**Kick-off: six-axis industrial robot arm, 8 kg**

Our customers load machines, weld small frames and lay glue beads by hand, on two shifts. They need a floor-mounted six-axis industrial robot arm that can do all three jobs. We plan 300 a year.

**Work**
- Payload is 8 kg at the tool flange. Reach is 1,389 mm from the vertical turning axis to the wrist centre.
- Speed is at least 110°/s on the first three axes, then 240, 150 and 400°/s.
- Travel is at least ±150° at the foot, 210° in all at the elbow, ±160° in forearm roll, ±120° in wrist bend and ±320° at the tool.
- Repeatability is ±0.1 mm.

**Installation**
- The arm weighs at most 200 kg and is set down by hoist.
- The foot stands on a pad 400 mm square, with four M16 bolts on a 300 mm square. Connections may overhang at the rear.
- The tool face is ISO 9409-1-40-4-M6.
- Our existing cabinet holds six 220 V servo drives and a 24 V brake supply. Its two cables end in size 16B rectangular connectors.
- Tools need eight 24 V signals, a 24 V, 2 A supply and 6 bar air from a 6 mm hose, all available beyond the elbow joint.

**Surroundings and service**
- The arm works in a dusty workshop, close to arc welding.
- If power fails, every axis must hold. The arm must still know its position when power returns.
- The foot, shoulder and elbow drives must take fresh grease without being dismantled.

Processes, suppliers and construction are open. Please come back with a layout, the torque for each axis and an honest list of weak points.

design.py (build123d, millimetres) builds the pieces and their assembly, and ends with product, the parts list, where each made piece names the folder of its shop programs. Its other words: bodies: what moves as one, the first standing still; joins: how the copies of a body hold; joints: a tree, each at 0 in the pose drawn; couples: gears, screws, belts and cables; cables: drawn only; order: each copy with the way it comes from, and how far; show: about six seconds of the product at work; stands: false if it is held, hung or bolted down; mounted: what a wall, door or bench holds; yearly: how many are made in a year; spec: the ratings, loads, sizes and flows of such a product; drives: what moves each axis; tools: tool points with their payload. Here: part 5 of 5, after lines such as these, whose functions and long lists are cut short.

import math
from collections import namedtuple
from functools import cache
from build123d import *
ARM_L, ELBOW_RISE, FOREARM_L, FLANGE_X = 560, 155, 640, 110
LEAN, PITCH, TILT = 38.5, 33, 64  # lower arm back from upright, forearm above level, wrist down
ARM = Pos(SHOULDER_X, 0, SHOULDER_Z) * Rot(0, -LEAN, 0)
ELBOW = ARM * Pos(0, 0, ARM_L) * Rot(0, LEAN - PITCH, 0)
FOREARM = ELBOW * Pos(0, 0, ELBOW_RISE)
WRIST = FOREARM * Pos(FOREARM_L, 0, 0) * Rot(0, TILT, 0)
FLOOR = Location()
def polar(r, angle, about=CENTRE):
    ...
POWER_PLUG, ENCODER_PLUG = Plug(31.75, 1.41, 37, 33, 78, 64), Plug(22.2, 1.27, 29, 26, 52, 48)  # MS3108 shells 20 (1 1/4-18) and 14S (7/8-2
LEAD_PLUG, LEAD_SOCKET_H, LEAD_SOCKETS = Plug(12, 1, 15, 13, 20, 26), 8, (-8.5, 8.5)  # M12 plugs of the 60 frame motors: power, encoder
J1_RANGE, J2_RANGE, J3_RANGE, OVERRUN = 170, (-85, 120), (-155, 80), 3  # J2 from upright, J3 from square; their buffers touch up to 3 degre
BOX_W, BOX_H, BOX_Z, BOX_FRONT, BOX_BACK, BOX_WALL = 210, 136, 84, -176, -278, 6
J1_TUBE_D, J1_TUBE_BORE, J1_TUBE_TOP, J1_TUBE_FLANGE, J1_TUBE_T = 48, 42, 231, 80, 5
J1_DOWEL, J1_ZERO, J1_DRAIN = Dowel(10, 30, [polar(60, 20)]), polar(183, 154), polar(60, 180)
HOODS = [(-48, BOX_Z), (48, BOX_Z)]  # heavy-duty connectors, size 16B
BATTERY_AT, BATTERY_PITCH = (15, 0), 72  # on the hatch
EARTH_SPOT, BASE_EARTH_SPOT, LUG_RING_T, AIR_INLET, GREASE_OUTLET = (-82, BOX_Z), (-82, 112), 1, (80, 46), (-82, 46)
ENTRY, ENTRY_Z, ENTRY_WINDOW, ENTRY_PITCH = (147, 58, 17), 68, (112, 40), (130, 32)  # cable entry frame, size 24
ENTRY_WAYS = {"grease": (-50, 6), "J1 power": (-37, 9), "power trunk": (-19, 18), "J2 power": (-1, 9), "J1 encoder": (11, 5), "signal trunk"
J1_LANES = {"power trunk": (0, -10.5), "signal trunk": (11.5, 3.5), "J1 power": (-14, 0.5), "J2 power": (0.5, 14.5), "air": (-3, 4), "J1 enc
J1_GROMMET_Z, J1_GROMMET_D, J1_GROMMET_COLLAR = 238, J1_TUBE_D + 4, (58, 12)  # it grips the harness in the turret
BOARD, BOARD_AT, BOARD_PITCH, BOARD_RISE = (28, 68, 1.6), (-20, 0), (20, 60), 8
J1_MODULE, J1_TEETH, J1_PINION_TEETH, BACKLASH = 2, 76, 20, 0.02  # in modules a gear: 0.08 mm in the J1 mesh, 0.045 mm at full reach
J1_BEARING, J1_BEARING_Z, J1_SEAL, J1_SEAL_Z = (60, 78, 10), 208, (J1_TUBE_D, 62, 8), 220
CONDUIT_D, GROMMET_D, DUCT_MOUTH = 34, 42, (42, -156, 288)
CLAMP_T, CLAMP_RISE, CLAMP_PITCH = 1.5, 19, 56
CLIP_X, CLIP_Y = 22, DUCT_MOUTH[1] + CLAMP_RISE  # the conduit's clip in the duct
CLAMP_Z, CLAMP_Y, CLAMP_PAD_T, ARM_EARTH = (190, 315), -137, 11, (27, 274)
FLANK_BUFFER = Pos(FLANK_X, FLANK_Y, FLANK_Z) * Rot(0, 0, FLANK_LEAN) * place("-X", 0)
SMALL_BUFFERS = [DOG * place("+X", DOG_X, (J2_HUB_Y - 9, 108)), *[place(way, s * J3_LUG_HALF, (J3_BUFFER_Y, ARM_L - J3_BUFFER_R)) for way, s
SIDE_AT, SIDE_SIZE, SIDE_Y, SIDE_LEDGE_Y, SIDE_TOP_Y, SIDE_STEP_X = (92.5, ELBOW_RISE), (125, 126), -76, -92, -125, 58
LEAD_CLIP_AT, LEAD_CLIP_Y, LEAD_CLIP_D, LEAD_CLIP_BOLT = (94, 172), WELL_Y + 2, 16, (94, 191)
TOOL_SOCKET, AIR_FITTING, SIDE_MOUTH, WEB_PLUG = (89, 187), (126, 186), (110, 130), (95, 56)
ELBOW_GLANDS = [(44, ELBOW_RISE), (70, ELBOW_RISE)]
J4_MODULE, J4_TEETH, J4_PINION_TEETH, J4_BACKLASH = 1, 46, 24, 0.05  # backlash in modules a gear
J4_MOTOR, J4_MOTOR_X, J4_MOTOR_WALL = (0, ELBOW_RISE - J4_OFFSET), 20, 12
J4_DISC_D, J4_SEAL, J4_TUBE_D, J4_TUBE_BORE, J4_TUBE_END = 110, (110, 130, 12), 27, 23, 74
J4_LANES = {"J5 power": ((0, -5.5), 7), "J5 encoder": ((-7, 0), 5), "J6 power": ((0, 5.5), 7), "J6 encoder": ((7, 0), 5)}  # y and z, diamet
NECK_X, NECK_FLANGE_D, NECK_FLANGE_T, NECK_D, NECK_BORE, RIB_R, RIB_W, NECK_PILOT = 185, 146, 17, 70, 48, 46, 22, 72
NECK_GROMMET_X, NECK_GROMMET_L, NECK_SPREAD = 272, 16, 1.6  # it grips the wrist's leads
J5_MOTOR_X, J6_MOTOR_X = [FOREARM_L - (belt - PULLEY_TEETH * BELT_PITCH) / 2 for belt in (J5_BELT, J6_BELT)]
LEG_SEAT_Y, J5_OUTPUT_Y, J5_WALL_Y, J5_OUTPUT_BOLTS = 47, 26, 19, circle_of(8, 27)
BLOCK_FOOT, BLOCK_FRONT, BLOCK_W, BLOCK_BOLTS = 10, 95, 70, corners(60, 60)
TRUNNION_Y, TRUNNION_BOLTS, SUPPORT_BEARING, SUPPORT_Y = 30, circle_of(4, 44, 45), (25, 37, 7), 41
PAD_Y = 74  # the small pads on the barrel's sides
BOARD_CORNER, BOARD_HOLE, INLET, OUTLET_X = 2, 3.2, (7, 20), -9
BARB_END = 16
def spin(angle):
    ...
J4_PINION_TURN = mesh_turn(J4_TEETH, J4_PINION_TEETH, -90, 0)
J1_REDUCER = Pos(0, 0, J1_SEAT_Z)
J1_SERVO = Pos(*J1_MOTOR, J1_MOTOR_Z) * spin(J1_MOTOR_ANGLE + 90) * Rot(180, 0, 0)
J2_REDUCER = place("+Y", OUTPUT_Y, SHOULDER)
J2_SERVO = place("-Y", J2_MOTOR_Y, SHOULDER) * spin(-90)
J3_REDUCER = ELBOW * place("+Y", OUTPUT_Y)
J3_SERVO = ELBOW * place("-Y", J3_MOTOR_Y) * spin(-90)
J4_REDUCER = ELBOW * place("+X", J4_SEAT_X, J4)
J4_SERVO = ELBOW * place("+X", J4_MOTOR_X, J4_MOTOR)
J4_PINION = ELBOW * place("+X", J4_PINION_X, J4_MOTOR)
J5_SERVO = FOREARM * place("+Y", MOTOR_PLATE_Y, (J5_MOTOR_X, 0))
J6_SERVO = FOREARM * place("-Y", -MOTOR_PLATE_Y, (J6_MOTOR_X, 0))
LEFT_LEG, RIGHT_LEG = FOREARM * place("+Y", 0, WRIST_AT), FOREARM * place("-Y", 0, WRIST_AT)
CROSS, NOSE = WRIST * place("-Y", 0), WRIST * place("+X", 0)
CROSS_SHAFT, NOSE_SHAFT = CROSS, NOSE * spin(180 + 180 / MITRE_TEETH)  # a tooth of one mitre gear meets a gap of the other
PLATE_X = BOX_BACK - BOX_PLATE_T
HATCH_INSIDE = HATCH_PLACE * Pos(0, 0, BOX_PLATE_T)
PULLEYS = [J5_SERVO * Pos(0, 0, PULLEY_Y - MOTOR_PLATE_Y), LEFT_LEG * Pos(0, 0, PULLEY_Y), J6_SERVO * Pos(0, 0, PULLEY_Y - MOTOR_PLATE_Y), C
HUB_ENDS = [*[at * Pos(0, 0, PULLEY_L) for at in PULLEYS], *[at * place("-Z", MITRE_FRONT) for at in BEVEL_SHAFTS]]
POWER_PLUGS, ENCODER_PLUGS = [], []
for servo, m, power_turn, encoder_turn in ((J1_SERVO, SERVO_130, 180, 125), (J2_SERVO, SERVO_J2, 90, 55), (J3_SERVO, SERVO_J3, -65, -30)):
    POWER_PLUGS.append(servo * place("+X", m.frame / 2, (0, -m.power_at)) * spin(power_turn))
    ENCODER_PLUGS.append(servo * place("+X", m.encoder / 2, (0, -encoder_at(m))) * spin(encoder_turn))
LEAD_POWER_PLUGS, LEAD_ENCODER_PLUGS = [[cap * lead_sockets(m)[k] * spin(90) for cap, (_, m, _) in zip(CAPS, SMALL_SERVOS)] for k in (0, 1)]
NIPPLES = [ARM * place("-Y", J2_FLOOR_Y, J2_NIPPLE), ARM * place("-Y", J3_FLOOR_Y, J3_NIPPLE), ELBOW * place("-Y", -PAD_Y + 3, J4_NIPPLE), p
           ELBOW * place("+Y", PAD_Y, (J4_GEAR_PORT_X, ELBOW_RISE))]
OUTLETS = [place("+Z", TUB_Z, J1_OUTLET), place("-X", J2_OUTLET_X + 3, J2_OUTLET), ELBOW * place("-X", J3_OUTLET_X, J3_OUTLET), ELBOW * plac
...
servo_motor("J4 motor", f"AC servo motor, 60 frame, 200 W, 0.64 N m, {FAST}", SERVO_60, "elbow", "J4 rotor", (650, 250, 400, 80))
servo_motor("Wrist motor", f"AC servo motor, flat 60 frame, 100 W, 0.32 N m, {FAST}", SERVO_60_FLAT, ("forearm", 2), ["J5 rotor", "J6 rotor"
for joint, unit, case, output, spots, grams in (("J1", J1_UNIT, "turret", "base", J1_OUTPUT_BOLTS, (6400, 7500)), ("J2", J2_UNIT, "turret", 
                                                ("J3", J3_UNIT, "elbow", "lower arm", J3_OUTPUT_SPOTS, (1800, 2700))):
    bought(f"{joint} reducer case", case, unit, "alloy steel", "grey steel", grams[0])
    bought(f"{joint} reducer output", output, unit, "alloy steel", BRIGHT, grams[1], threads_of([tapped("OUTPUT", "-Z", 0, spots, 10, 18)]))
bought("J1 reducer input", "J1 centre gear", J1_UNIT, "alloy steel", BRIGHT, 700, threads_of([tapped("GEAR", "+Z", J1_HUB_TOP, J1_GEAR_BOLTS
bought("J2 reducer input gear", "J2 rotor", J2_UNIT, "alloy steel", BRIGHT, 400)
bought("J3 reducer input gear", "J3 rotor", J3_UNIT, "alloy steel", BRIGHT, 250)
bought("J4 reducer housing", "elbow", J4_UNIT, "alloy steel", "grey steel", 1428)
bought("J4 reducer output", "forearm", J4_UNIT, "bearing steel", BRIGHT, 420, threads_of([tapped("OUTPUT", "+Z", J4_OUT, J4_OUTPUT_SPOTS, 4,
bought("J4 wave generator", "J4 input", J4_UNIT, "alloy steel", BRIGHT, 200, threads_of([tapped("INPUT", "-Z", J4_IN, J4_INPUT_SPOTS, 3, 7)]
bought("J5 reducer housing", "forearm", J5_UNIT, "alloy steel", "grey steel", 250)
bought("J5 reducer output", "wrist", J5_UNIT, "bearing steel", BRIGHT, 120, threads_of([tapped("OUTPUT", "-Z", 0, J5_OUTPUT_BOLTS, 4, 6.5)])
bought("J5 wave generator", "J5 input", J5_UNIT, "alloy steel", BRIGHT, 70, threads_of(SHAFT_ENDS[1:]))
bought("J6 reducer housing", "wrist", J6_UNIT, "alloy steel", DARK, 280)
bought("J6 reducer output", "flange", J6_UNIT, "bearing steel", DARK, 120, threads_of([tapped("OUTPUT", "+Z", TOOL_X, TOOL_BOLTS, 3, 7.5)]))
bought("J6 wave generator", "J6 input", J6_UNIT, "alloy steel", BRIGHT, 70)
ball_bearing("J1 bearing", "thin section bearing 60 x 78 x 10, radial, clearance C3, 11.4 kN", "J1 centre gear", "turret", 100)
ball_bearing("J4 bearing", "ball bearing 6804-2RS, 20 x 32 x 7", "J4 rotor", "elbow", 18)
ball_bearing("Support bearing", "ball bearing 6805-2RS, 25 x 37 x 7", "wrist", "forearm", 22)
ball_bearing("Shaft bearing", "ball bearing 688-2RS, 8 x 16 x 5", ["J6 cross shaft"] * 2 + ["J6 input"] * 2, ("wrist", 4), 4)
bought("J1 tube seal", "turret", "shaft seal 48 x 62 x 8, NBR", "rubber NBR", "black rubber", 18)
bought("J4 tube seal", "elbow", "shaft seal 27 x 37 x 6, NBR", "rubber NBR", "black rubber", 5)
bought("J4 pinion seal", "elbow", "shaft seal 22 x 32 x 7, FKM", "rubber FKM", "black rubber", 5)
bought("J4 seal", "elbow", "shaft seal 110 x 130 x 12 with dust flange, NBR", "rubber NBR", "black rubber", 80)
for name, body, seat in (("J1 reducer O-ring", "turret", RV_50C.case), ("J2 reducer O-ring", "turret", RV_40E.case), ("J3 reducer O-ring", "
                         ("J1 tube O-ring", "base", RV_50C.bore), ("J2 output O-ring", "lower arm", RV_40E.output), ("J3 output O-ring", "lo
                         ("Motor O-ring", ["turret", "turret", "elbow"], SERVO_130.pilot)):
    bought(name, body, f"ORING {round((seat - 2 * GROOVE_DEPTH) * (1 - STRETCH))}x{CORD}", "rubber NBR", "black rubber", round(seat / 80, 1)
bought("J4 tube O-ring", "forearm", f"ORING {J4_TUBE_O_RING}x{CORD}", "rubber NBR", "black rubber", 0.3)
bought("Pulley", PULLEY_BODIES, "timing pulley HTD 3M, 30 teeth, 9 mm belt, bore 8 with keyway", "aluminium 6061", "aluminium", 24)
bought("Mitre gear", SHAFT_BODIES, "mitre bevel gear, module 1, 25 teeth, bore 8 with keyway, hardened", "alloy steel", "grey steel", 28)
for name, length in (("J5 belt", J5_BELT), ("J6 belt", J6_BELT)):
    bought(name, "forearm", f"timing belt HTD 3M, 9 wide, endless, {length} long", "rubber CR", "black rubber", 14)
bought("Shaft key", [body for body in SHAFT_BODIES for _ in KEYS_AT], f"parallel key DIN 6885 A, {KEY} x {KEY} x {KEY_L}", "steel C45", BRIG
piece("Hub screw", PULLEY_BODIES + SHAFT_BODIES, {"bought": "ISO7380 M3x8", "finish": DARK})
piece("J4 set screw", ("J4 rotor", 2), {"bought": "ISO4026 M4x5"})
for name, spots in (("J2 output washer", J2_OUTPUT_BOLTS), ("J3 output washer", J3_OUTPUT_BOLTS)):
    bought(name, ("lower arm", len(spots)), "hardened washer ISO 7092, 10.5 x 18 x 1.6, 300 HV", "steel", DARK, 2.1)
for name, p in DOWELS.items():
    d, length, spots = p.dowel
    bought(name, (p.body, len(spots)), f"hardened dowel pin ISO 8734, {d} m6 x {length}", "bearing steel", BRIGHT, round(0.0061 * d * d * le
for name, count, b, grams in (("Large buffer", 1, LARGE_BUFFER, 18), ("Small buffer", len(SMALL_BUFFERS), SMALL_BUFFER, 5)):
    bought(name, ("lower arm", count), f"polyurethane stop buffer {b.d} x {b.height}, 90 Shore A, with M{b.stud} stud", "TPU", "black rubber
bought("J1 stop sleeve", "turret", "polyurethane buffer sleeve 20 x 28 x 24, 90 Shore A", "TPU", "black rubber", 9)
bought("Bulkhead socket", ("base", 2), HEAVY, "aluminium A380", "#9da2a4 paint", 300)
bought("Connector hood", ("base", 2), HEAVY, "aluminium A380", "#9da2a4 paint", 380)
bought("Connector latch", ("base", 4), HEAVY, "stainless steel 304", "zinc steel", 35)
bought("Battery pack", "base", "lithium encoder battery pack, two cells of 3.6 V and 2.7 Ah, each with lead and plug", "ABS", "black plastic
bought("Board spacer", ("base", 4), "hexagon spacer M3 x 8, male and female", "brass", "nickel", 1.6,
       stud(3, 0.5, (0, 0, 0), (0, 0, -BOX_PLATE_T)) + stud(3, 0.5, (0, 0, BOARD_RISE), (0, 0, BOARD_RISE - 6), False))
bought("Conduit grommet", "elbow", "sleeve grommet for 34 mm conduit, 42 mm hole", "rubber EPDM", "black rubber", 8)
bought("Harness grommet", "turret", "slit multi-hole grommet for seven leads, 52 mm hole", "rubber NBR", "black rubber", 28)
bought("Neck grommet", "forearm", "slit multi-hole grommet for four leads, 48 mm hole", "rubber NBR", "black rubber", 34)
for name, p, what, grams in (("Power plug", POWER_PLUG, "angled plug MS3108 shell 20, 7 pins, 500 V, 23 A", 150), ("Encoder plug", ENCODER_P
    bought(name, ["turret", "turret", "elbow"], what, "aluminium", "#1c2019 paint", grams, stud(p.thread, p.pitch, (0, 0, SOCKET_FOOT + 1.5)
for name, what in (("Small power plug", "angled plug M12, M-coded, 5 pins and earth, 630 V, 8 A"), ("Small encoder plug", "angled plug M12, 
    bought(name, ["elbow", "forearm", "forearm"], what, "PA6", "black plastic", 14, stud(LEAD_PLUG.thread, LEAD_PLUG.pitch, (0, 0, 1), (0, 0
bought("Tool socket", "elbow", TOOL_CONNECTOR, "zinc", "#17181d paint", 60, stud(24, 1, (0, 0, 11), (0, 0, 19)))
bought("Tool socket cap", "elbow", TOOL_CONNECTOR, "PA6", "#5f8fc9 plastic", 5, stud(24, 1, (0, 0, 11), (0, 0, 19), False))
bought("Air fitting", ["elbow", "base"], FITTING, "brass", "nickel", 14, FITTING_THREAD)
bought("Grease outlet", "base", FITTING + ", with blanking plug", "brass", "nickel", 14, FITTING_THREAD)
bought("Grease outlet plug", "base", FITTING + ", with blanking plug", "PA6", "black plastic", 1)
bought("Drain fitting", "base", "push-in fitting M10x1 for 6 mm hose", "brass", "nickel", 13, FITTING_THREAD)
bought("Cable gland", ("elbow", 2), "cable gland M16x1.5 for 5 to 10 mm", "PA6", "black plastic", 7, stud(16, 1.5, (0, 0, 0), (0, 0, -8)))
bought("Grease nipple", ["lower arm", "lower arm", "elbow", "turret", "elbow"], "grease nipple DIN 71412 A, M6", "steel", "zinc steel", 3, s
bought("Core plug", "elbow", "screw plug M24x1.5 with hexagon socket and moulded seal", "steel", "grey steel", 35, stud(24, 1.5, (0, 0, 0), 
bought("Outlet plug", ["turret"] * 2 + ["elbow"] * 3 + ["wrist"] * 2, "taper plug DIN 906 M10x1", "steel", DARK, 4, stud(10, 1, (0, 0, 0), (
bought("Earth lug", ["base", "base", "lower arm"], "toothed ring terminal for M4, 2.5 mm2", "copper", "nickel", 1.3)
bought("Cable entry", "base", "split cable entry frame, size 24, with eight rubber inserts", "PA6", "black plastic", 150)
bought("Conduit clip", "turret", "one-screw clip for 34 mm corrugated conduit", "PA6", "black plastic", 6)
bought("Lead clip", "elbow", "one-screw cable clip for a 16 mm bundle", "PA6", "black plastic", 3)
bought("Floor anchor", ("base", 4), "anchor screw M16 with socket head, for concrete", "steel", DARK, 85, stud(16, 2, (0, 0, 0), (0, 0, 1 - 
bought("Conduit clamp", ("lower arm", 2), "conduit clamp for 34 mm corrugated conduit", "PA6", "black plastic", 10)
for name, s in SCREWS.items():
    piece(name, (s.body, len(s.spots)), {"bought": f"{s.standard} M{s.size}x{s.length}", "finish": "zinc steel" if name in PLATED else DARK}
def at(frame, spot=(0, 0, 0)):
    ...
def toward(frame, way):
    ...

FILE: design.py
def hinge(name, on, moves, frame, way, span=None):
    return {"name": name, "type": "hinge", "on": on, "moves": moves, "at": at(frame), "axis": toward(frame, way), **({"range": span} if span else {})}


ELBOW_BENT = LEAN - PITCH  # the forearm stands this far down from square to the lower arm

JOINTS = [
    hinge("J1", "base", "turret", J1_REDUCER * Pos(0, 0, 35), "+Z", [-J1_RANGE, J1_RANGE]),
    hinge("J2", "turret", "lower arm", J2_REDUCER * Pos(0, 0, 35), "+Z", [LEAN + limit for limit in J2_RANGE]),
    hinge("J3", "lower arm", "elbow", J3_REDUCER * Pos(0, 0, 30), "+Z", [limit - ELBOW_BENT for limit in J3_RANGE]),
    hinge("J4", "elbow", "forearm", J4_REDUCER * Pos(0, 0, 10), "+Z", [-180, 180]),
    hinge("J5", "forearm", "wrist", LEFT_LEG, "+Z", [-135 - TILT, 135 - TILT]),
    hinge("J6", "wrist", "flange", NOSE * Pos(0, 0, BLOCK_FRONT), "+Z", [-360, 360]),
    hinge("J1 centre gear", "turret", "J1 centre gear", Pos(0, 0, J1_BEARING_Z), "+Z"),
    hinge("J1 rotor", "turret", "J1 rotor", J1_SERVO, "-Z"),
    hinge("J2 rotor", "turret", "J2 rotor", J2_SERVO, "-Z"),
    hinge("J3 rotor", "elbow", "J3 rotor", J3_SERVO, "-Z"),
    hinge("J4 input", "elbow", "J4 input", J4_REDUCER, "+Z"),
    hinge("J4 rotor", "elbow", "J4 rotor", J4_SERVO, "+Z"),
    hinge("J5 input", "forearm", "J5 input", LEFT_LEG * Pos(0, 0, LEG_SEAT_Y), "+Z"),
    hinge("J5 rotor", "forearm", "J5 rotor", J5_SERVO, "+Z"),
    hinge("J6 input", "wrist", "J6 input", NOSE * Pos(0, 0, SUPPORT_Y), "+Z"),
    hinge("J6 cross shaft", "wrist", "J6 cross shaft", CROSS * Pos(0, 0, SUPPORT_Y), "+Z"),
    hinge("J6 rotor", "forearm", "J6 rotor", J6_SERVO, "+Z"),
]
COUPLES = [
    {"follows": "J1 centre gear", "drive": "J1", "ratio": -32.54, "between": ["J1 reducer input-1", "J1 reducer output-1"], "unit": True},
    {"follows": "J1 rotor", "drive": "J1 centre gear", "ratio": -J1_TEETH / J1_PINION_TEETH, "between": ["J1 pinion-1", "J1 centre gear-1"]},
    {"follows": "J2 rotor", "drive": "J2", "ratio": 121, "between": ["J2 reducer input gear-1", "J2 reducer output-1"], "unit": True},
    {"follows": "J3 rotor", "drive": "J3", "ratio": -121, "between": ["J3 reducer input gear-1", "J3 reducer output-1"], "unit": True},
    {"follows": "J4 input", "drive": "J4", "ratio": -50, "between": ["J4 wave generator-1", "J4 reducer output-1"], "unit": True},
    {"follows": "J4 rotor", "drive": "J4 input", "ratio": -J4_TEETH / J4_PINION_TEETH, "between": ["J4 pinion shaft-1", "J4 gear-1"]},
    {"follows": "J5 input", "drive": "J5", "ratio": -100, "between": ["J5 wave generator-1", "J5 reducer output-1"], "unit": True},
    {"follows": "J5 rotor", "drive": "J5 input", "between": ["Pulley-1", "Pulley-2"], "belt": "J5 belt-1"},
    {"follows": "J6 input", "drive": "J6", "ratio": -50, "between": ["J6 wave generator-1", "J6 reducer output-1"], "unit": True},
    {"follows": "J6 cross shaft", "drive": "J6 input", "ratio": -1, "between": ["Mitre gear-1", "Mitre gear-2"]},
    {"follows": "J6 rotor", "drive": "J6 cross shaft", "between": ["Pulley-3", "Pulley-4"], "belt": "J6 belt-1"},
]
# Rated and peak torques are the lesser of motor x ratio x efficiency (0.8 cycloidal, 0.7 strain wave) and the reducer's rating.
# Full speed asks 2680, 2620, 2620, 4310, 2830 and 3790 rpm of the six motors. The controller limits every range; J1 to J3 also have buffered stops just beyond it.
DRIVES = [
    {"joint": "J1", "by": ["J1 motor stator-1", "J1 motor rotor-1"], "rated": 315, "peak": 945, "speed": 130, "brake": True},
    {"joint": "J2", "by": ["J2 motor stator-1", "J2 motor rotor-1"], "rated": 412, "peak": 1029, "speed": 130, "brake": True},
    {"joint": "J3", "by": ["J3 motor stator-1", "J3 motor rotor-1"], "rated": 167, "peak": 412, "speed": 130, "brake": True},
    {"joint": "J4", "by": ["J4 motor stator-1", "J4 motor rotor-1"], "rated": 39, "peak": 98, "speed": 270, "brake": True},
    {"joint": "J5", "by": ["Wrist motor stator-1", "Wrist motor rotor-1"], "rated": 16, "peak": 37, "speed": 170, "brake": True},
    {"joint": "J6", "by": ["Wrist motor stator-2", "Wrist motor rotor-2"], "rated": 10, "peak": 23, "speed": 455, "brake": True, "with": "J5"},
]
# The inner rings of the bevel shafts' bearings are clamped, the others pressed; the outer rings slide in their seats.
# Screws go in with thread locker, which also seals those at the grease rooms; it is not listed as a join
# The screwed metal faces round the grease rooms, at the J1 and J4 outputs and in the wrist, get liquid gasket, which is not drawn
JOINS = [["J1 tube seal-1", "Turret-1", "press"], ["J4 seal-1", "Elbow housing-1", "press"], ["J4 tube seal-1", "Elbow housing-1", "press"], ["J4 pinion seal-1", "Elbow housing-1", "press"],
         ["J1 bearing inner ring-1", "J1 centre gear-1", "press"], ["J4 bearing inner ring-1", "J4 pinion shaft-1", "press"], ["Support bearing inner ring-1", "Trunnion-1", "press"],
         ["Conduit grommet-1", "Side cover-1", "snap"], ["Harness grommet-1", "Turret-1", "press"], ["Neck grommet-1", "Forearm-1", "press"],
         ["J1 stop pin-1", "Turret-1", "press"], ["J1 stop sleeve-1", "J1 stop pin-1", "press"], *[[copy, p.host + "-1", "press"] for name, p in DOWELS.items() for copy in COPIES[name]]]

# ---------------------------------------------------------------- cables
# Supply rails, all from the cabinet through the two base connectors:
#   motor power, 3 x 220 V from six servo drives: J1 4 A (12 peak), J2 6 A (18), J3 5 A (15), J4 1.6 A (5), J5 and J6 0.9 A (2.8);
#     right connector, 40 A pins for J1 and J2 and 16 A for the rest; 1.5 mm2 to J1 and J2, 1 to J3, 0.75 to the rest; the cabinet's breakers and the drives' current limits protect them
#   brakes, 24 V DC, 3.3 A in all, from each drive's brake output: seven pins of the right connector, and a pair in each motor's power cable
#   encoders, 5 V DC, 0.15 A each, and their serial pairs to the drives: left connector; the 3.6 V battery pack keeps their turn counts,
#     through the battery board: a fuse and a diode for each cell, so that one at a time can be changed, and a resistor for each encoder
#   tool, 24 V DC, 2 A, and eight signals from the cabinet's I/O: left connector to the tool socket; air, 6 bar, from the fitting on the connector plate to the one beside that socket
#   protective earth: right connector to the studs on plate, base and lower arm, and a core in each power cable to its motor's frame and so to its casting
# The stop buttons of pendant and cabinet open two contactors that cut motor power and the brake rail, so all six brakes close.
# Each motor has its own two torsion-rated leads, without a splice from its plugs to crimp contacts in the base connectors. They are threaded from the motor's end, contacts first.
# Those of J3 to J6 and the tool lie in two loose sleeves, the trunks, as far as the turret's duct, and run on in the conduit to the side cover.
# The leads inside the conduit, and the 150 mm of spare length in the connector box that lets the plate be drawn back, are not drawn
FRAMES = {"base": FLOOR, "turret": FLOOR, "lower arm": ARM, "elbow": ELBOW, "forearm": FOREARM}


def via(body, spot, way=None, frame=None):
    frame = frame or FRAMES[body]
    return [body, at(frame, spot), toward(frame, way) if way else None]


def cable(d, finish, *stations):
    """A station without a direction lies smoothly between its neighbours."""
    spots = [Vector(s[1]) for s in stations]
    ways = [Vector(s[2]) if s[2] else (spots[k] - spots[k - 1]).normalized() + (spots[k + 1] - spots[k]).normalized() for k, s in enumerate(stations)]
    return {"d": d, "finish": finish, "through": [[s[0], s[1], list(way.normalized())] for s, way in zip(stations, ways)]}


def finish_of(name):
    return POWER if "power" in name else AIR if name == "air" else SIGNAL


def pin(hood, dy, dz):
    return (PLATE_X, HOODS[hood][0] + dy, HOODS[hood][1] + dz)


def to_entry(name, start):
    """From the connector plate through the entry frame, which holds it."""
    y = ENTRY_WAYS[name][0]
    return [via("base", start, "+X"), via("base", (BOX_FRONT - ENTRY[2], y, ENTRY_Z), "+X"), via("base", (BOX_FRONT + 14, y, ENTRY_Z), "+X")]


def from_base(name, start, *onward):
    """Through a slack loop under the deck and up the J1 tube, twisting all that way, to the grommet in the turret."""
    x, y = J1_LANES[name]
    return cable(ENTRY_WAYS[name][1], finish_of(name), *to_entry(name, start), via("base", (x - 58, y, 28), "+X"), via("base", (x, y, 86), "+Z"),
                 via("turret", (x, y, J1_TUBE_TOP), "+Z"), via("turret", (x, y, J1_GROMMET_Z + J1_GROMMET_COLLAR[1]), "+Z"), *onward)


def into_plug(body, frame, p):
    return via(body, (p.reach - 8, 0, p.rise), "-X", frame)


def to_conduit(side):
    x, y, z = DUCT_MOUTH
    return [via("turret", (x - 77 - side, -109, z - 18), (0, -1, 0)), via("turret", (CLIP_X - 10, y - side, z - 1), "+X")]


def from_conduit(dx, dz):
    return via("elbow", (SIDE_MOUTH[0] + dx, SIDE_TOP_Y + 6, SIDE_MOUTH[1] + dz), (-0.35, 1, 0.1))


def to_wrist(name, *onward):
    """From the side cover through the lead clip, round a loop and through the J4 tube, twisting all that way, to the grommet in the neck."""
    (y, z), d = J4_LANES[name]
    clip = (LEAD_CLIP_AT[0], LEAD_CLIP_Y - 2 - LEAD_CLIP_D / 2 - 0.7 * y, LEAD_CLIP_AT[1] + 0.8 * z)
    return cable(d, finish_of(name), from_conduit(y, z), via("elbow", (clip[0] + 24, -75 - y, 164 + z)), via("elbow", clip, "-X"), via("elbow", (45 - y, -32, 163 + z), "+Y"),
                 via("elbow", (J4_TUBE_END, y, ELBOW_RISE + z), "+X"), via("forearm", (NECK_X + 10, y, z), "+X"),
                 *[via("forearm", (NECK_GROMMET_X + x, NECK_SPREAD * y, NECK_SPREAD * z), "+X") for x in (0, NECK_GROMMET_L)], *onward)


BOARD_TOP = BOARD_RISE + BOARD[2]
POWER, SIGNAL, AIR, EARTH = "black rubber", "#3c3e42 plastic", "#2f6fd0 plastic", "#8fb52a plastic"
CABLES = [
    from_base("power trunk", pin(0, 0, 14), via("turret", (-17, -43, 298)), *to_conduit(6)),
    from_base("signal trunk", pin(1, 0, 14), via("turret", (0, -22, 290)), *to_conduit(-8)),
    from_base("air", (PLATE_X + BARB_END, *AIR_INLET), via("turret", (-10, -42, 318)), *to_conduit(0)),
    from_base("J1 power", pin(0, -8, -10), via("turret", (-42, -30, 292)), via("turret", (-92, -66, 286)), into_plug("turret", POWER_PLUGS[0], POWER_PLUG)),
    from_base("J1 encoder", pin(1, -8, -10), via("turret", (-36, -22, 312)), via("turret", (-96, -74, 268)), via("turret", (-144, -58, 274)), via("turret", (-166, -42, 306)), via("turret", (-138, -12, 328)),
              into_plug("turret", ENCODER_PLUGS[0], ENCODER_PLUG)),
    from_base("J2 power", pin(0, 8, -28), via("turret", (52, 10, 296), "+X"), via("turret", (128, 42, 300)), into_plug("turret", POWER_PLUGS[1], POWER_PLUG)),
    from_base("J2 encoder", pin(1, 6, -28), via("turret", (44, 14, 280), "+X"), via("turret", (118, 42, 282)), via("turret", (160, 118, 280)), via("turret", (204, 176, 296)),
              via("turret", (212, 196, 328)), into_plug("turret", ENCODER_PLUGS[1], ENCODER_PLUG)),
    cable(6, "white plastic", *to_entry("grease", (PLATE_X + BARB_END, *GREASE_OUTLET)), via("base", (J1_DRAIN[0] - 22, -24, 54)), via("base", (0, 0, 3), "-Z", DRAIN_FITTING)),  # old grease from J1
    cable(CONDUIT_D, "#101012 plastic", via("turret", (CLIP_X - 10, *DUCT_MOUTH[1:]), "+X"), via("turret", (DUCT_MOUTH[0] + 12, *DUCT_MOUTH[1:]), (1, -0.12, -0.1)), via("turret", (122, -174, 278)),
          via("turret", (176, -180, 307)), via("lower arm", (-40, -180, -80)), via("lower arm", (-8, -174, 20)), via("lower arm", (0, -157, 118)),
          *[via("lower arm", (0, CLAMP_Y - CLAMP_RISE, z + dz), "+Z") for z, dz in zip(CLAMP_Z, (-10, 10))], via("lower arm", (-2, -157, 385)), via("lower arm", (-24, -170, 460)),
          via("lower arm", (-36, -176, 545)), via("elbow", (0, -178, 76)), via("elbow", (68, -183, 119)), via("elbow", (SIDE_MOUTH[0], SIDE_TOP_Y - 8, SIDE_MOUTH[1]), "+Y"),
          via("elbow", (SIDE_MOUTH[0], SIDE_TOP_Y + 6, SIDE_MOUTH[1]), "+Y")),
    cable(8, POWER, from_conduit(6, 8), via("elbow", (74, -62, 176)), via("elbow", (64, 0, 178)), via("elbow", (ELBOW_GLANDS[1][0], 58, ELBOW_RISE), "+Y"),
          via("elbow", (ELBOW_GLANDS[1][0], PAD_Y + 20, ELBOW_RISE), "+Y"), via("elbow", (51, 127, 134)), via("elbow", (36, 126, 88)), via("elbow", (65, 142, 54)), via("elbow", (71, 160, 8)),
          via("elbow", (70, 186, -44)), via("elbow", (58, 208, -96)), via("elbow", (44, 212, -132)), into_plug("elbow", POWER_PLUGS[2], POWER_PLUG)),  # J3
    cable(5, SIGNAL, from_conduit(-6, 10), via("elbow", (56, -62, 174)), via("elbow", (36, 0, 174)), via("elbow", (ELBOW_GLANDS[0][0], 58, ELBOW_RISE), "+Y"),
          via("elbow", (ELBOW_GLANDS[0][0], PAD_Y + 20, ELBOW_RISE), "+Y"), via("elbow", (27, 121, 130)), via("elbow", (24, 132, 84)), via("elbow", (66, 158, 56)), via("elbow", (70, 176, 20)),
          via("elbow", (66, 206, -20)), via("elbow", (60, 234, -58)), via("elbow", (58, 244, -90)), into_plug("elbow", ENCODER_PLUGS[2], ENCODER_PLUG)),
    *[cable(d, finish, from_conduit(0, 6), via("elbow", (76, -65, 182)), via("elbow", (J4_MOTOR_X + 12, y, ELBOW_RISE + 30), "-X"), into_plug("elbow", plugs[0], LEAD_PLUG))
      for d, finish, y, plugs in ((7, POWER, 6, LEAD_POWER_PLUGS), (5, SIGNAL, -6, LEAD_ENCODER_PLUGS))],  # J4
    *[to_wrist(name, via("forearm", (310, 1, z), "+X"), into_plug("forearm", plugs[1], LEAD_PLUG)) for name, z, plugs in (("J5 power", -10, LEAD_POWER_PLUGS), ("J5 encoder", 4, LEAD_ENCODER_PLUGS))],
    *[to_wrist(name, via("forearm", (338, y, 36.5), "+X"), via("forearm", (J6_MOTOR_X + 10, y - 22, 36.5), "+X"), via("forearm", (J6_MOTOR_X + 43, -10, z)), into_plug("forearm", plugs[2], LEAD_PLUG))
      for name, y, z, plugs in (("J6 power", -8, 5, LEAD_POWER_PLUGS), ("J6 encoder", 0, 16, LEAD_ENCODER_PLUGS))],
    *[cable(6, finish, from_conduit(dx, 8), via("elbow", (spot[0], -84, (SIDE_MOUTH[1] + spot[1]) / 2 + 4), "+Z"), via("elbow", (spot[0], SIDE_TOP_Y + depth, spot[1]), "-Y"))
      for finish, dx, spot, depth in ((SIGNAL, -8, TOOL_SOCKET, 13), (AIR, 10, AIR_FITTING, BARB_END + 1))],  # tool signals and air
    *[cable(3, "#c0281e plastic", via("base", (BATTERY_AT[0], y, 34), "+Z", HATCH_INSIDE), via("base", (1, y, 48), "-X", HATCH_INSIDE), via("base", (BOARD_AT[0] + INLET[0], y, BOARD_TOP), "-Z", HATCH_INSIDE))
      for y in (-INLET[1], INLET[1])],  # the two cells
    cable(4, SIGNAL, via("base", (BOARD_AT[0] + OUTLET_X, 0, BOARD_TOP), "+Z", HATCH_INSIDE), via("base", (BOX_BACK + 49, 52, BOX_Z + 28)), via("base", (BOX_BACK + 64, 14, BOX_Z + 43)),
          via("base", (BOX_BACK + 31, 16, BOX_Z + 48)), via("base", pin(1, 0, 34), "-X")),  # to the encoders' pairs, with a loop that lets the hatch be laid aside
    *[cable(3, EARTH, via("base", (14, 0, 2.2), "+X", lug), via("base", over), via("base", pin(0, dy, 34), "-X"))
      for lug, over, dy in zip(EARTH_LUGS, ((BOX_BACK + 20, -66, BOX_Z + 36), (BOX_FRONT - 36, -70, BOX_Z + 1)), (-6, 6))],  # earth
    cable(3, EARTH, via("lower arm", (14, 0, 2.2), "+X", EARTH_LUGS[2]), via("lower arm", (CONDUIT_D / 2 - 3, CLAMP_Y - 12, CLAMP_Z[1] - 12), (-1, -0.5, 0.6))),  # the lower arm's earth joins the conduit
]


# ---------------------------------------------------------------- order of assembly
def put(names, frame=None, way=None, travel=None):
    copies = [copy for name in names.split(", ") for copy in COPIES.get(name, [name])]
    return {"put": copies, **({"from": toward(frame, way), "travel": travel} if way else {})}


def drive_in(name):
    s = SCREWS[name]
    return put(name, s.frame, s.way, s.length + 2)


def unit(name, steps, frame, way, travel):
    """Built aside, then put in as one."""
    return [{"group": name, "steps": steps}, put("@" + name, frame, way, travel)]


def whole_motor(name, copy=1):
    return put(", ".join(f"{name} {part}-{copy}" for part in ("stator", "rotor", "brake", "encoder")))


def both_rings(name, copy=1):
    return f"{name} inner ring-{copy}, {name} outer ring-{copy}"


def plugged(copy):
    return [put(f"Power plug-{copy}", POWER_PLUGS[copy - 1], "+Z", 14), put(f"Encoder plug-{copy}", ENCODER_PLUGS[copy - 1], "+Z", 14)]


def small_plugs(copy):
    return [put(f"Small power plug-{copy}", LEAD_POWER_PLUGS[copy - 1], "+Z", 8), put(f"Small encoder plug-{copy}", LEAD_ENCODER_PLUGS[copy - 1], "+Z", 8)]


def press_in(name):
    p = DOWELS[name]
    return put(name, p.frame, p.way, p.dowel.length)


def end_screw(copy):
    return [put(f"Hub washer-{copy}", HUB_ENDS[copy - 1], "+Z", 5), put(f"Hub screw-{copy}", HUB_ENDS[copy - 1], "+Z", 10)]


def with_pulley(copy):
    return [put(f"Pulley-{copy}", PULLEYS[copy - 1], "+Z", 25), *end_screw(copy)]


def bevel_shaft_steps(copy, frame):
    """The shaft comes from outside with its outer bearing on it; all the rest goes on from the open inner end."""
    return [*unit(f"bevel shaft {copy}", [put(f"Bevel shaft-{copy}"), put(f"Shaft key-{2 * copy}", frame, "+X", 4), put(both_rings("Shaft bearing", 2 * copy), frame, "-Z", 42)], frame, "+Z", 90),
            put(f"Bearing spacer-{copy}", frame, "-Z", 36), put(both_rings("Shaft bearing", 2 * copy - 1), frame, "-Z", 24), put(f"Mesh shim-{copy}", frame, "-Z", 18),
            put(f"Shaft key-{2 * copy - 1}", frame, "+X", 4), put(f"Mitre gear-{copy}", frame, "-Z", 20), *end_screw(len(PULLEYS) + copy)]


FOREARM_STEPS = [
    put("Forearm"), put("Neck grommet", FOREARM, "-X", 110), put("Wrist body", FOREARM, "+X", 120),
    *unit("J5 reducer unit", [put("J5 reducer housing, J5 reducer output, J5 wave generator"), press_in("J5 dowel")], FOREARM, "+Y", 40), drive_in("J5 case screw"), drive_in("J5 output screw"),
    *unit("cross shaft unit", [put("Trunnion"), *bevel_shaft_steps(1, CROSS_SHAFT)], FOREARM, "-Y", 55), drive_in("Trunnion screw"),
    put(both_rings("Support bearing"), FOREARM, "-Y", 35), put("Bearing cap", FOREARM, "-Y", 35), drive_in("Bearing cap screw"),
    *unit("J6 unit", [put("Wrist block"), *bevel_shaft_steps(2, NOSE_SHAFT), put("J6 reducer housing, J6 reducer output, J6 wave generator", NOSE, "+Z", 40), drive_in("J6 case screw"),
                      press_in("J6 dowel"), put("Tool flange", NOSE, "+Z", 10), drive_in("Tool flange screw")], NOSE, "+Z", 50),
    drive_in("Wrist block screw"),
    *[step for copy, (joint, frame) in enumerate((("J5", J5_SERVO), ("J6", J6_SERVO)), 1) for step in (
        *unit(f"{joint} motor unit", [whole_motor("Wrist motor", copy), put(f"Motor plate-{copy}", frame, "+Z", 30), drive_in(f"{joint} motor screw")], frame, "+Z", 105),
        *with_pulley(2 * copy - 1), *with_pulley(2 * copy),
        {"put": [f"{joint} belt-1"], "in_place": "wound"},
        drive_in(f"{joint} plate screw"), *small_plugs(copy + 1))],
]
ORDER = [
    put("Base"),
    *unit("turret unit", [
        put("Turret"), put("J1 tube seal", FLOOR, "-Z", 75),
        *unit("J1 drive", [put("J1 reducer case, J1 reducer output, J1 reducer input"), put("J1 reducer O-ring", FLOOR, "+Z", 25), put("J1 centre gear", FLOOR, "+Z", 10), drive_in("J1 gear screw"),
                           put(both_rings("J1 bearing"), FLOOR, "+Z", 15), press_in("J1 dowel")], FLOOR, "-Z", 65),
        drive_in("J1 case screw"), put("J1 stop pin", FLOOR, "-Z", 35), put("J1 stop sleeve", FLOOR, "-Z", 30)], FLOOR, "+Z", 70),  # it hangs from three eye bolts
    drive_in("J1 output screw"),  # from below, with the base on a trestle
    *unit("J1 tube unit", [put("J1 cable tube"), put("J1 tube O-ring", FLOOR, "+Z", 130)], FLOOR, "-Z", 250), drive_in("J1 tube screw"), put("Drain fitting", FLOOR, "-Z", 10),
    put("Floor anchor", FLOOR, "+Z", 30), put("Harness grommet", FLOOR, "+Z", 20),
    *unit("J1 motor unit", [whole_motor("J1 motor"), put("Motor O-ring-1", FLOOR, "-Z", 60), put("J1 pinion", FLOOR, "-Z", 50), put("End washer", FLOOR, "-Z", 5), drive_in("J1 pinion screw"),
                             *plugged(1)], FLOOR, "+Z", 300),
    drive_in("J1 motor screw"),
    *unit("J2 reducer unit", [put("J2 reducer case, J2 reducer output"), put("J2 reducer O-ring", FLOOR, "+Y", 20), put("J2 output O-ring", FLOOR, "-Y", 8), press_in("J2 dowel")], FLOOR, "-Y", 130), drive_in("J2 case screw"),
    press_in("Block dowel"), put("Shoulder block", FLOOR, "-Y", 15), drive_in("Shoulder block screw"),
    *unit("lower arm unit", [put("Lower arm"), put("Large buffer", ARM * FLANK_BUFFER, "+Z", 10), *[put(f"Small buffer-{k}", ARM * frame, "+Z", 8) for k, frame in enumerate(SMALL_BUFFERS, 1)]], FLOOR, "-Y", 80),
    *[put(washer, ARM, "-Y", 5) for washer in COPIES["J2 output washer"]], drive_in("J2 output screw"),
    *unit("J2 motor unit", [whole_motor("J2 motor"), put("Motor O-ring-2", FLOOR, "-Y", 60), put("J2 reducer input gear", FLOOR, "-Y", 50), drive_in("J2 input screw")], FLOOR, "+Y", 135),
    drive_in("J2 motor screw"),

    *unit("elbow unit", [
        put("Elbow housing"), put("J4 tube seal", ELBOW, "+X", 95),
        *unit("J3 reducer unit", [put("J3 reducer case, J3 reducer output"), put("J3 reducer O-ring", ELBOW, "+Y", 25), put("J3 output O-ring", ELBOW, "-Y", 8), press_in("J3 dowel")], ELBOW, "-Y", 75), drive_in("J3 case screw"),
        *unit("J4 reducer unit", [put("J4 reducer housing, J4 reducer output, J4 wave generator"), put("J4 gear", ELBOW, "-X", 10), drive_in("J4 gear screw"), press_in("J4 dowel")], ELBOW, "+X", 85), drive_in("J4 case screw"),
        put("J4 seal", ELBOW, "+X", 20),
        *unit("J4 output unit", [put("J4 output flange"), press_in("Neck dowel"), put("J4 tube O-ring", ELBOW, "-X", 10), put("J4 cable tube", ELBOW, "+X", 120), drive_in("J4 tube screw")], ELBOW, "+X", 120), drive_in("J4 output screw"),
        *unit("J4 motor unit", [whole_motor("J4 motor"), *unit("J4 pinion unit", [put("J4 pinion shaft"), put("J4 pinion seal", ELBOW, "-X", 80), put(both_rings("J4 bearing"), ELBOW, "-X", 80)], ELBOW, "+X", 25),
                                put("J4 set screw", J4_PINION * spin(J4_PINION_TURN), "+X", 8)], ELBOW, "-X", 150), drive_in("J4 motor screw")], ELBOW, "+Y", 40),
    put("J3 output washer", ARM, "-Y", 5), drive_in("J3 output screw"),
    *unit("J3 motor unit", [whole_motor("J3 motor"), put("Motor O-ring-3", ELBOW, "-Y", 45), put("J3 reducer input gear", ELBOW, "-Y", 35), drive_in("J3 input screw")], ELBOW, "+Y", 115),
    drive_in("J3 motor screw"),
    *unit("forearm unit", FOREARM_STEPS, FOREARM, "+X", 20),
    *[{"put": COPIES["Neck screw"][2 * k:2 * k + 2], "path": [toward(FOREARM, (34, 0, 0)), toward(FOREARM, (0, *polar(60, 45 + 90 * k)))]} for k in range(4)],  # between the ribs, with an angled key
    *plugged(2), *plugged(3), *small_plugs(1), put("Cable gland", ELBOW, "+Y", 12), put("Lead clip", ELBOW, "-Y", 30), drive_in("Lead clip screw"),
    put("Earth lug-3", ARM, "-Y", 5), drive_in("Arm earth screw"), put("Conduit clamp", ARM, "-Y", 70), drive_in("Clamp screw"), put("Conduit clip", FLOOR, "-Y", 50), drive_in("Clip screw"),
    put("Cable entry", FLOOR, "-X", 10), drive_in("Entry screw"), put("Earth lug-2", FLOOR, "-X", 5), drive_in("Base earth screw"), put("Connector box", FLOOR, "-X", 30), drive_in("Box screw"),
    *unit("connector unit", [put("Connector plate"), put("Air fitting-2", FLOOR, "-X", 20), put("Grease outlet, Grease outlet plug", FLOOR, "-X", 20),
                             *[put(f"Bulkhead socket-{k}, Connector hood-{k}, Connector latch-{2 * k - 1}, Connector latch-{2 * k}", FLOOR, "-X", 10) for k in (1, 2)],
                             drive_in("Socket screw"), put("Earth lug-1", FLOOR, "+X", 5), drive_in("Earth screw"), put("Plate gasket", FLOOR, "+X", 20)], FLOOR, "-X", 30),
    drive_in("Plate screw"),
    *unit("hatch unit", [put("Battery hatch"), put("Hatch gasket", FLOOR, "-Y", 5), put("Battery pack", FLOOR, "-Y", 10), drive_in("Battery screw"),
                         put("Board spacer", FLOOR, "-Y", 6), put("Battery board", FLOOR, "-Y", 10), drive_in("Board screw")], FLOOR, "+Y", 45),
    drive_in("Hatch screw"), put("Side gasket", ELBOW, "-Y", 5),
    *unit("side cover unit", [put("Side cover"), put("Conduit grommet", ELBOW, "+Y", 15), put("Tool socket, Tool socket cap", ELBOW, "-Y", 16), drive_in("Tool socket screw"), put("Air fitting-1", ELBOW, "-Y", 20)], ELBOW, "-Y", 20),
    drive_in("Side cover long screw"), drive_in("Side cover short screw"),
    *[put(f"Grease nipple-{k}", frame, "+Z", 8) for k, frame in enumerate(NIPPLES, 1)], *[put(f"Outlet plug-{k}", frame, "+Z", 10) for k, frame in enumerate(OUTLETS[:-1], 1)],
    {"put": COPIES["Outlet plug"][-1:], "path": [toward(OUTLETS[-1], (0, 0, 14)), toward(FOREARM, (0, 0, -60))]},  # up through the fork's gap
    put("Core plug", ELBOW, "-Y", 12), drive_in("Pad screw"), drive_in("Blanking screw"),
    put("Rear gasket", ELBOW, "-X", 95), put("Rear cover", ELBOW, "-X", 95), drive_in("Rear cover screw"),
    *[put(f"Forearm {part}-{k}", face, "+Z", 25) for k, face in enumerate(FORK_FACES, 1) for part in ("gasket", "cover")], drive_in("Left cover screw"), drive_in("Right cover screw"),
    put("Arm cover", ARM, "-Y", 10), drive_in("Arm cover screw"), put("Duct cover", FLOOR, "-Y", 10), drive_in("Duct screw"),
]

product = {
    "name": "Six-axis industrial robot arm, 8 kg, 1389 mm",
    "yearly": 300,
    "pieces": PIECES,
    "bodies": BODIES,
    "joins": JOINS,
    "joints": JOINTS,
    "couples": COUPLES,
    "drives": DRIVES,
    "tools": [{"on": "Tool flange-1", "at": at(WRIST, (FLANGE_X, 0, 0)), "payload_kg": 8}],
    "cables": CABLES,
    "order": ORDER,
    "show": [
        {"move": {"J1": -50, "J2": 70, "J3": 5, "J5": -20}, "seconds": 1.0},
        {"move": {"J1": -50, "J2": 40, "J3": -5, "J5": 20}, "seconds": 0.6},
        {"move": {"J1": 125, "J2": 45, "J3": -10, "J4": 90, "J5": -20, "J6": 200}, "seconds": 2.1},
        {"move": {"J1": 125, "J2": 75, "J3": 10, "J4": 0, "J5": -28, "J6": -180}, "seconds": 1.3},
        {"move": {"J1": 0, "J2": 0, "J3": 0, "J4": 0, "J5": 0, "J6": 0}, "seconds": 1.5},
    ],
    "stands": False,
    "mounted": ["Base-1", *COPIES["Floor anchor"]],
    "spec": {"grams": 180000, "volts": 220, "mates": [["Tool flange-1", "PCD 40"]]},
}
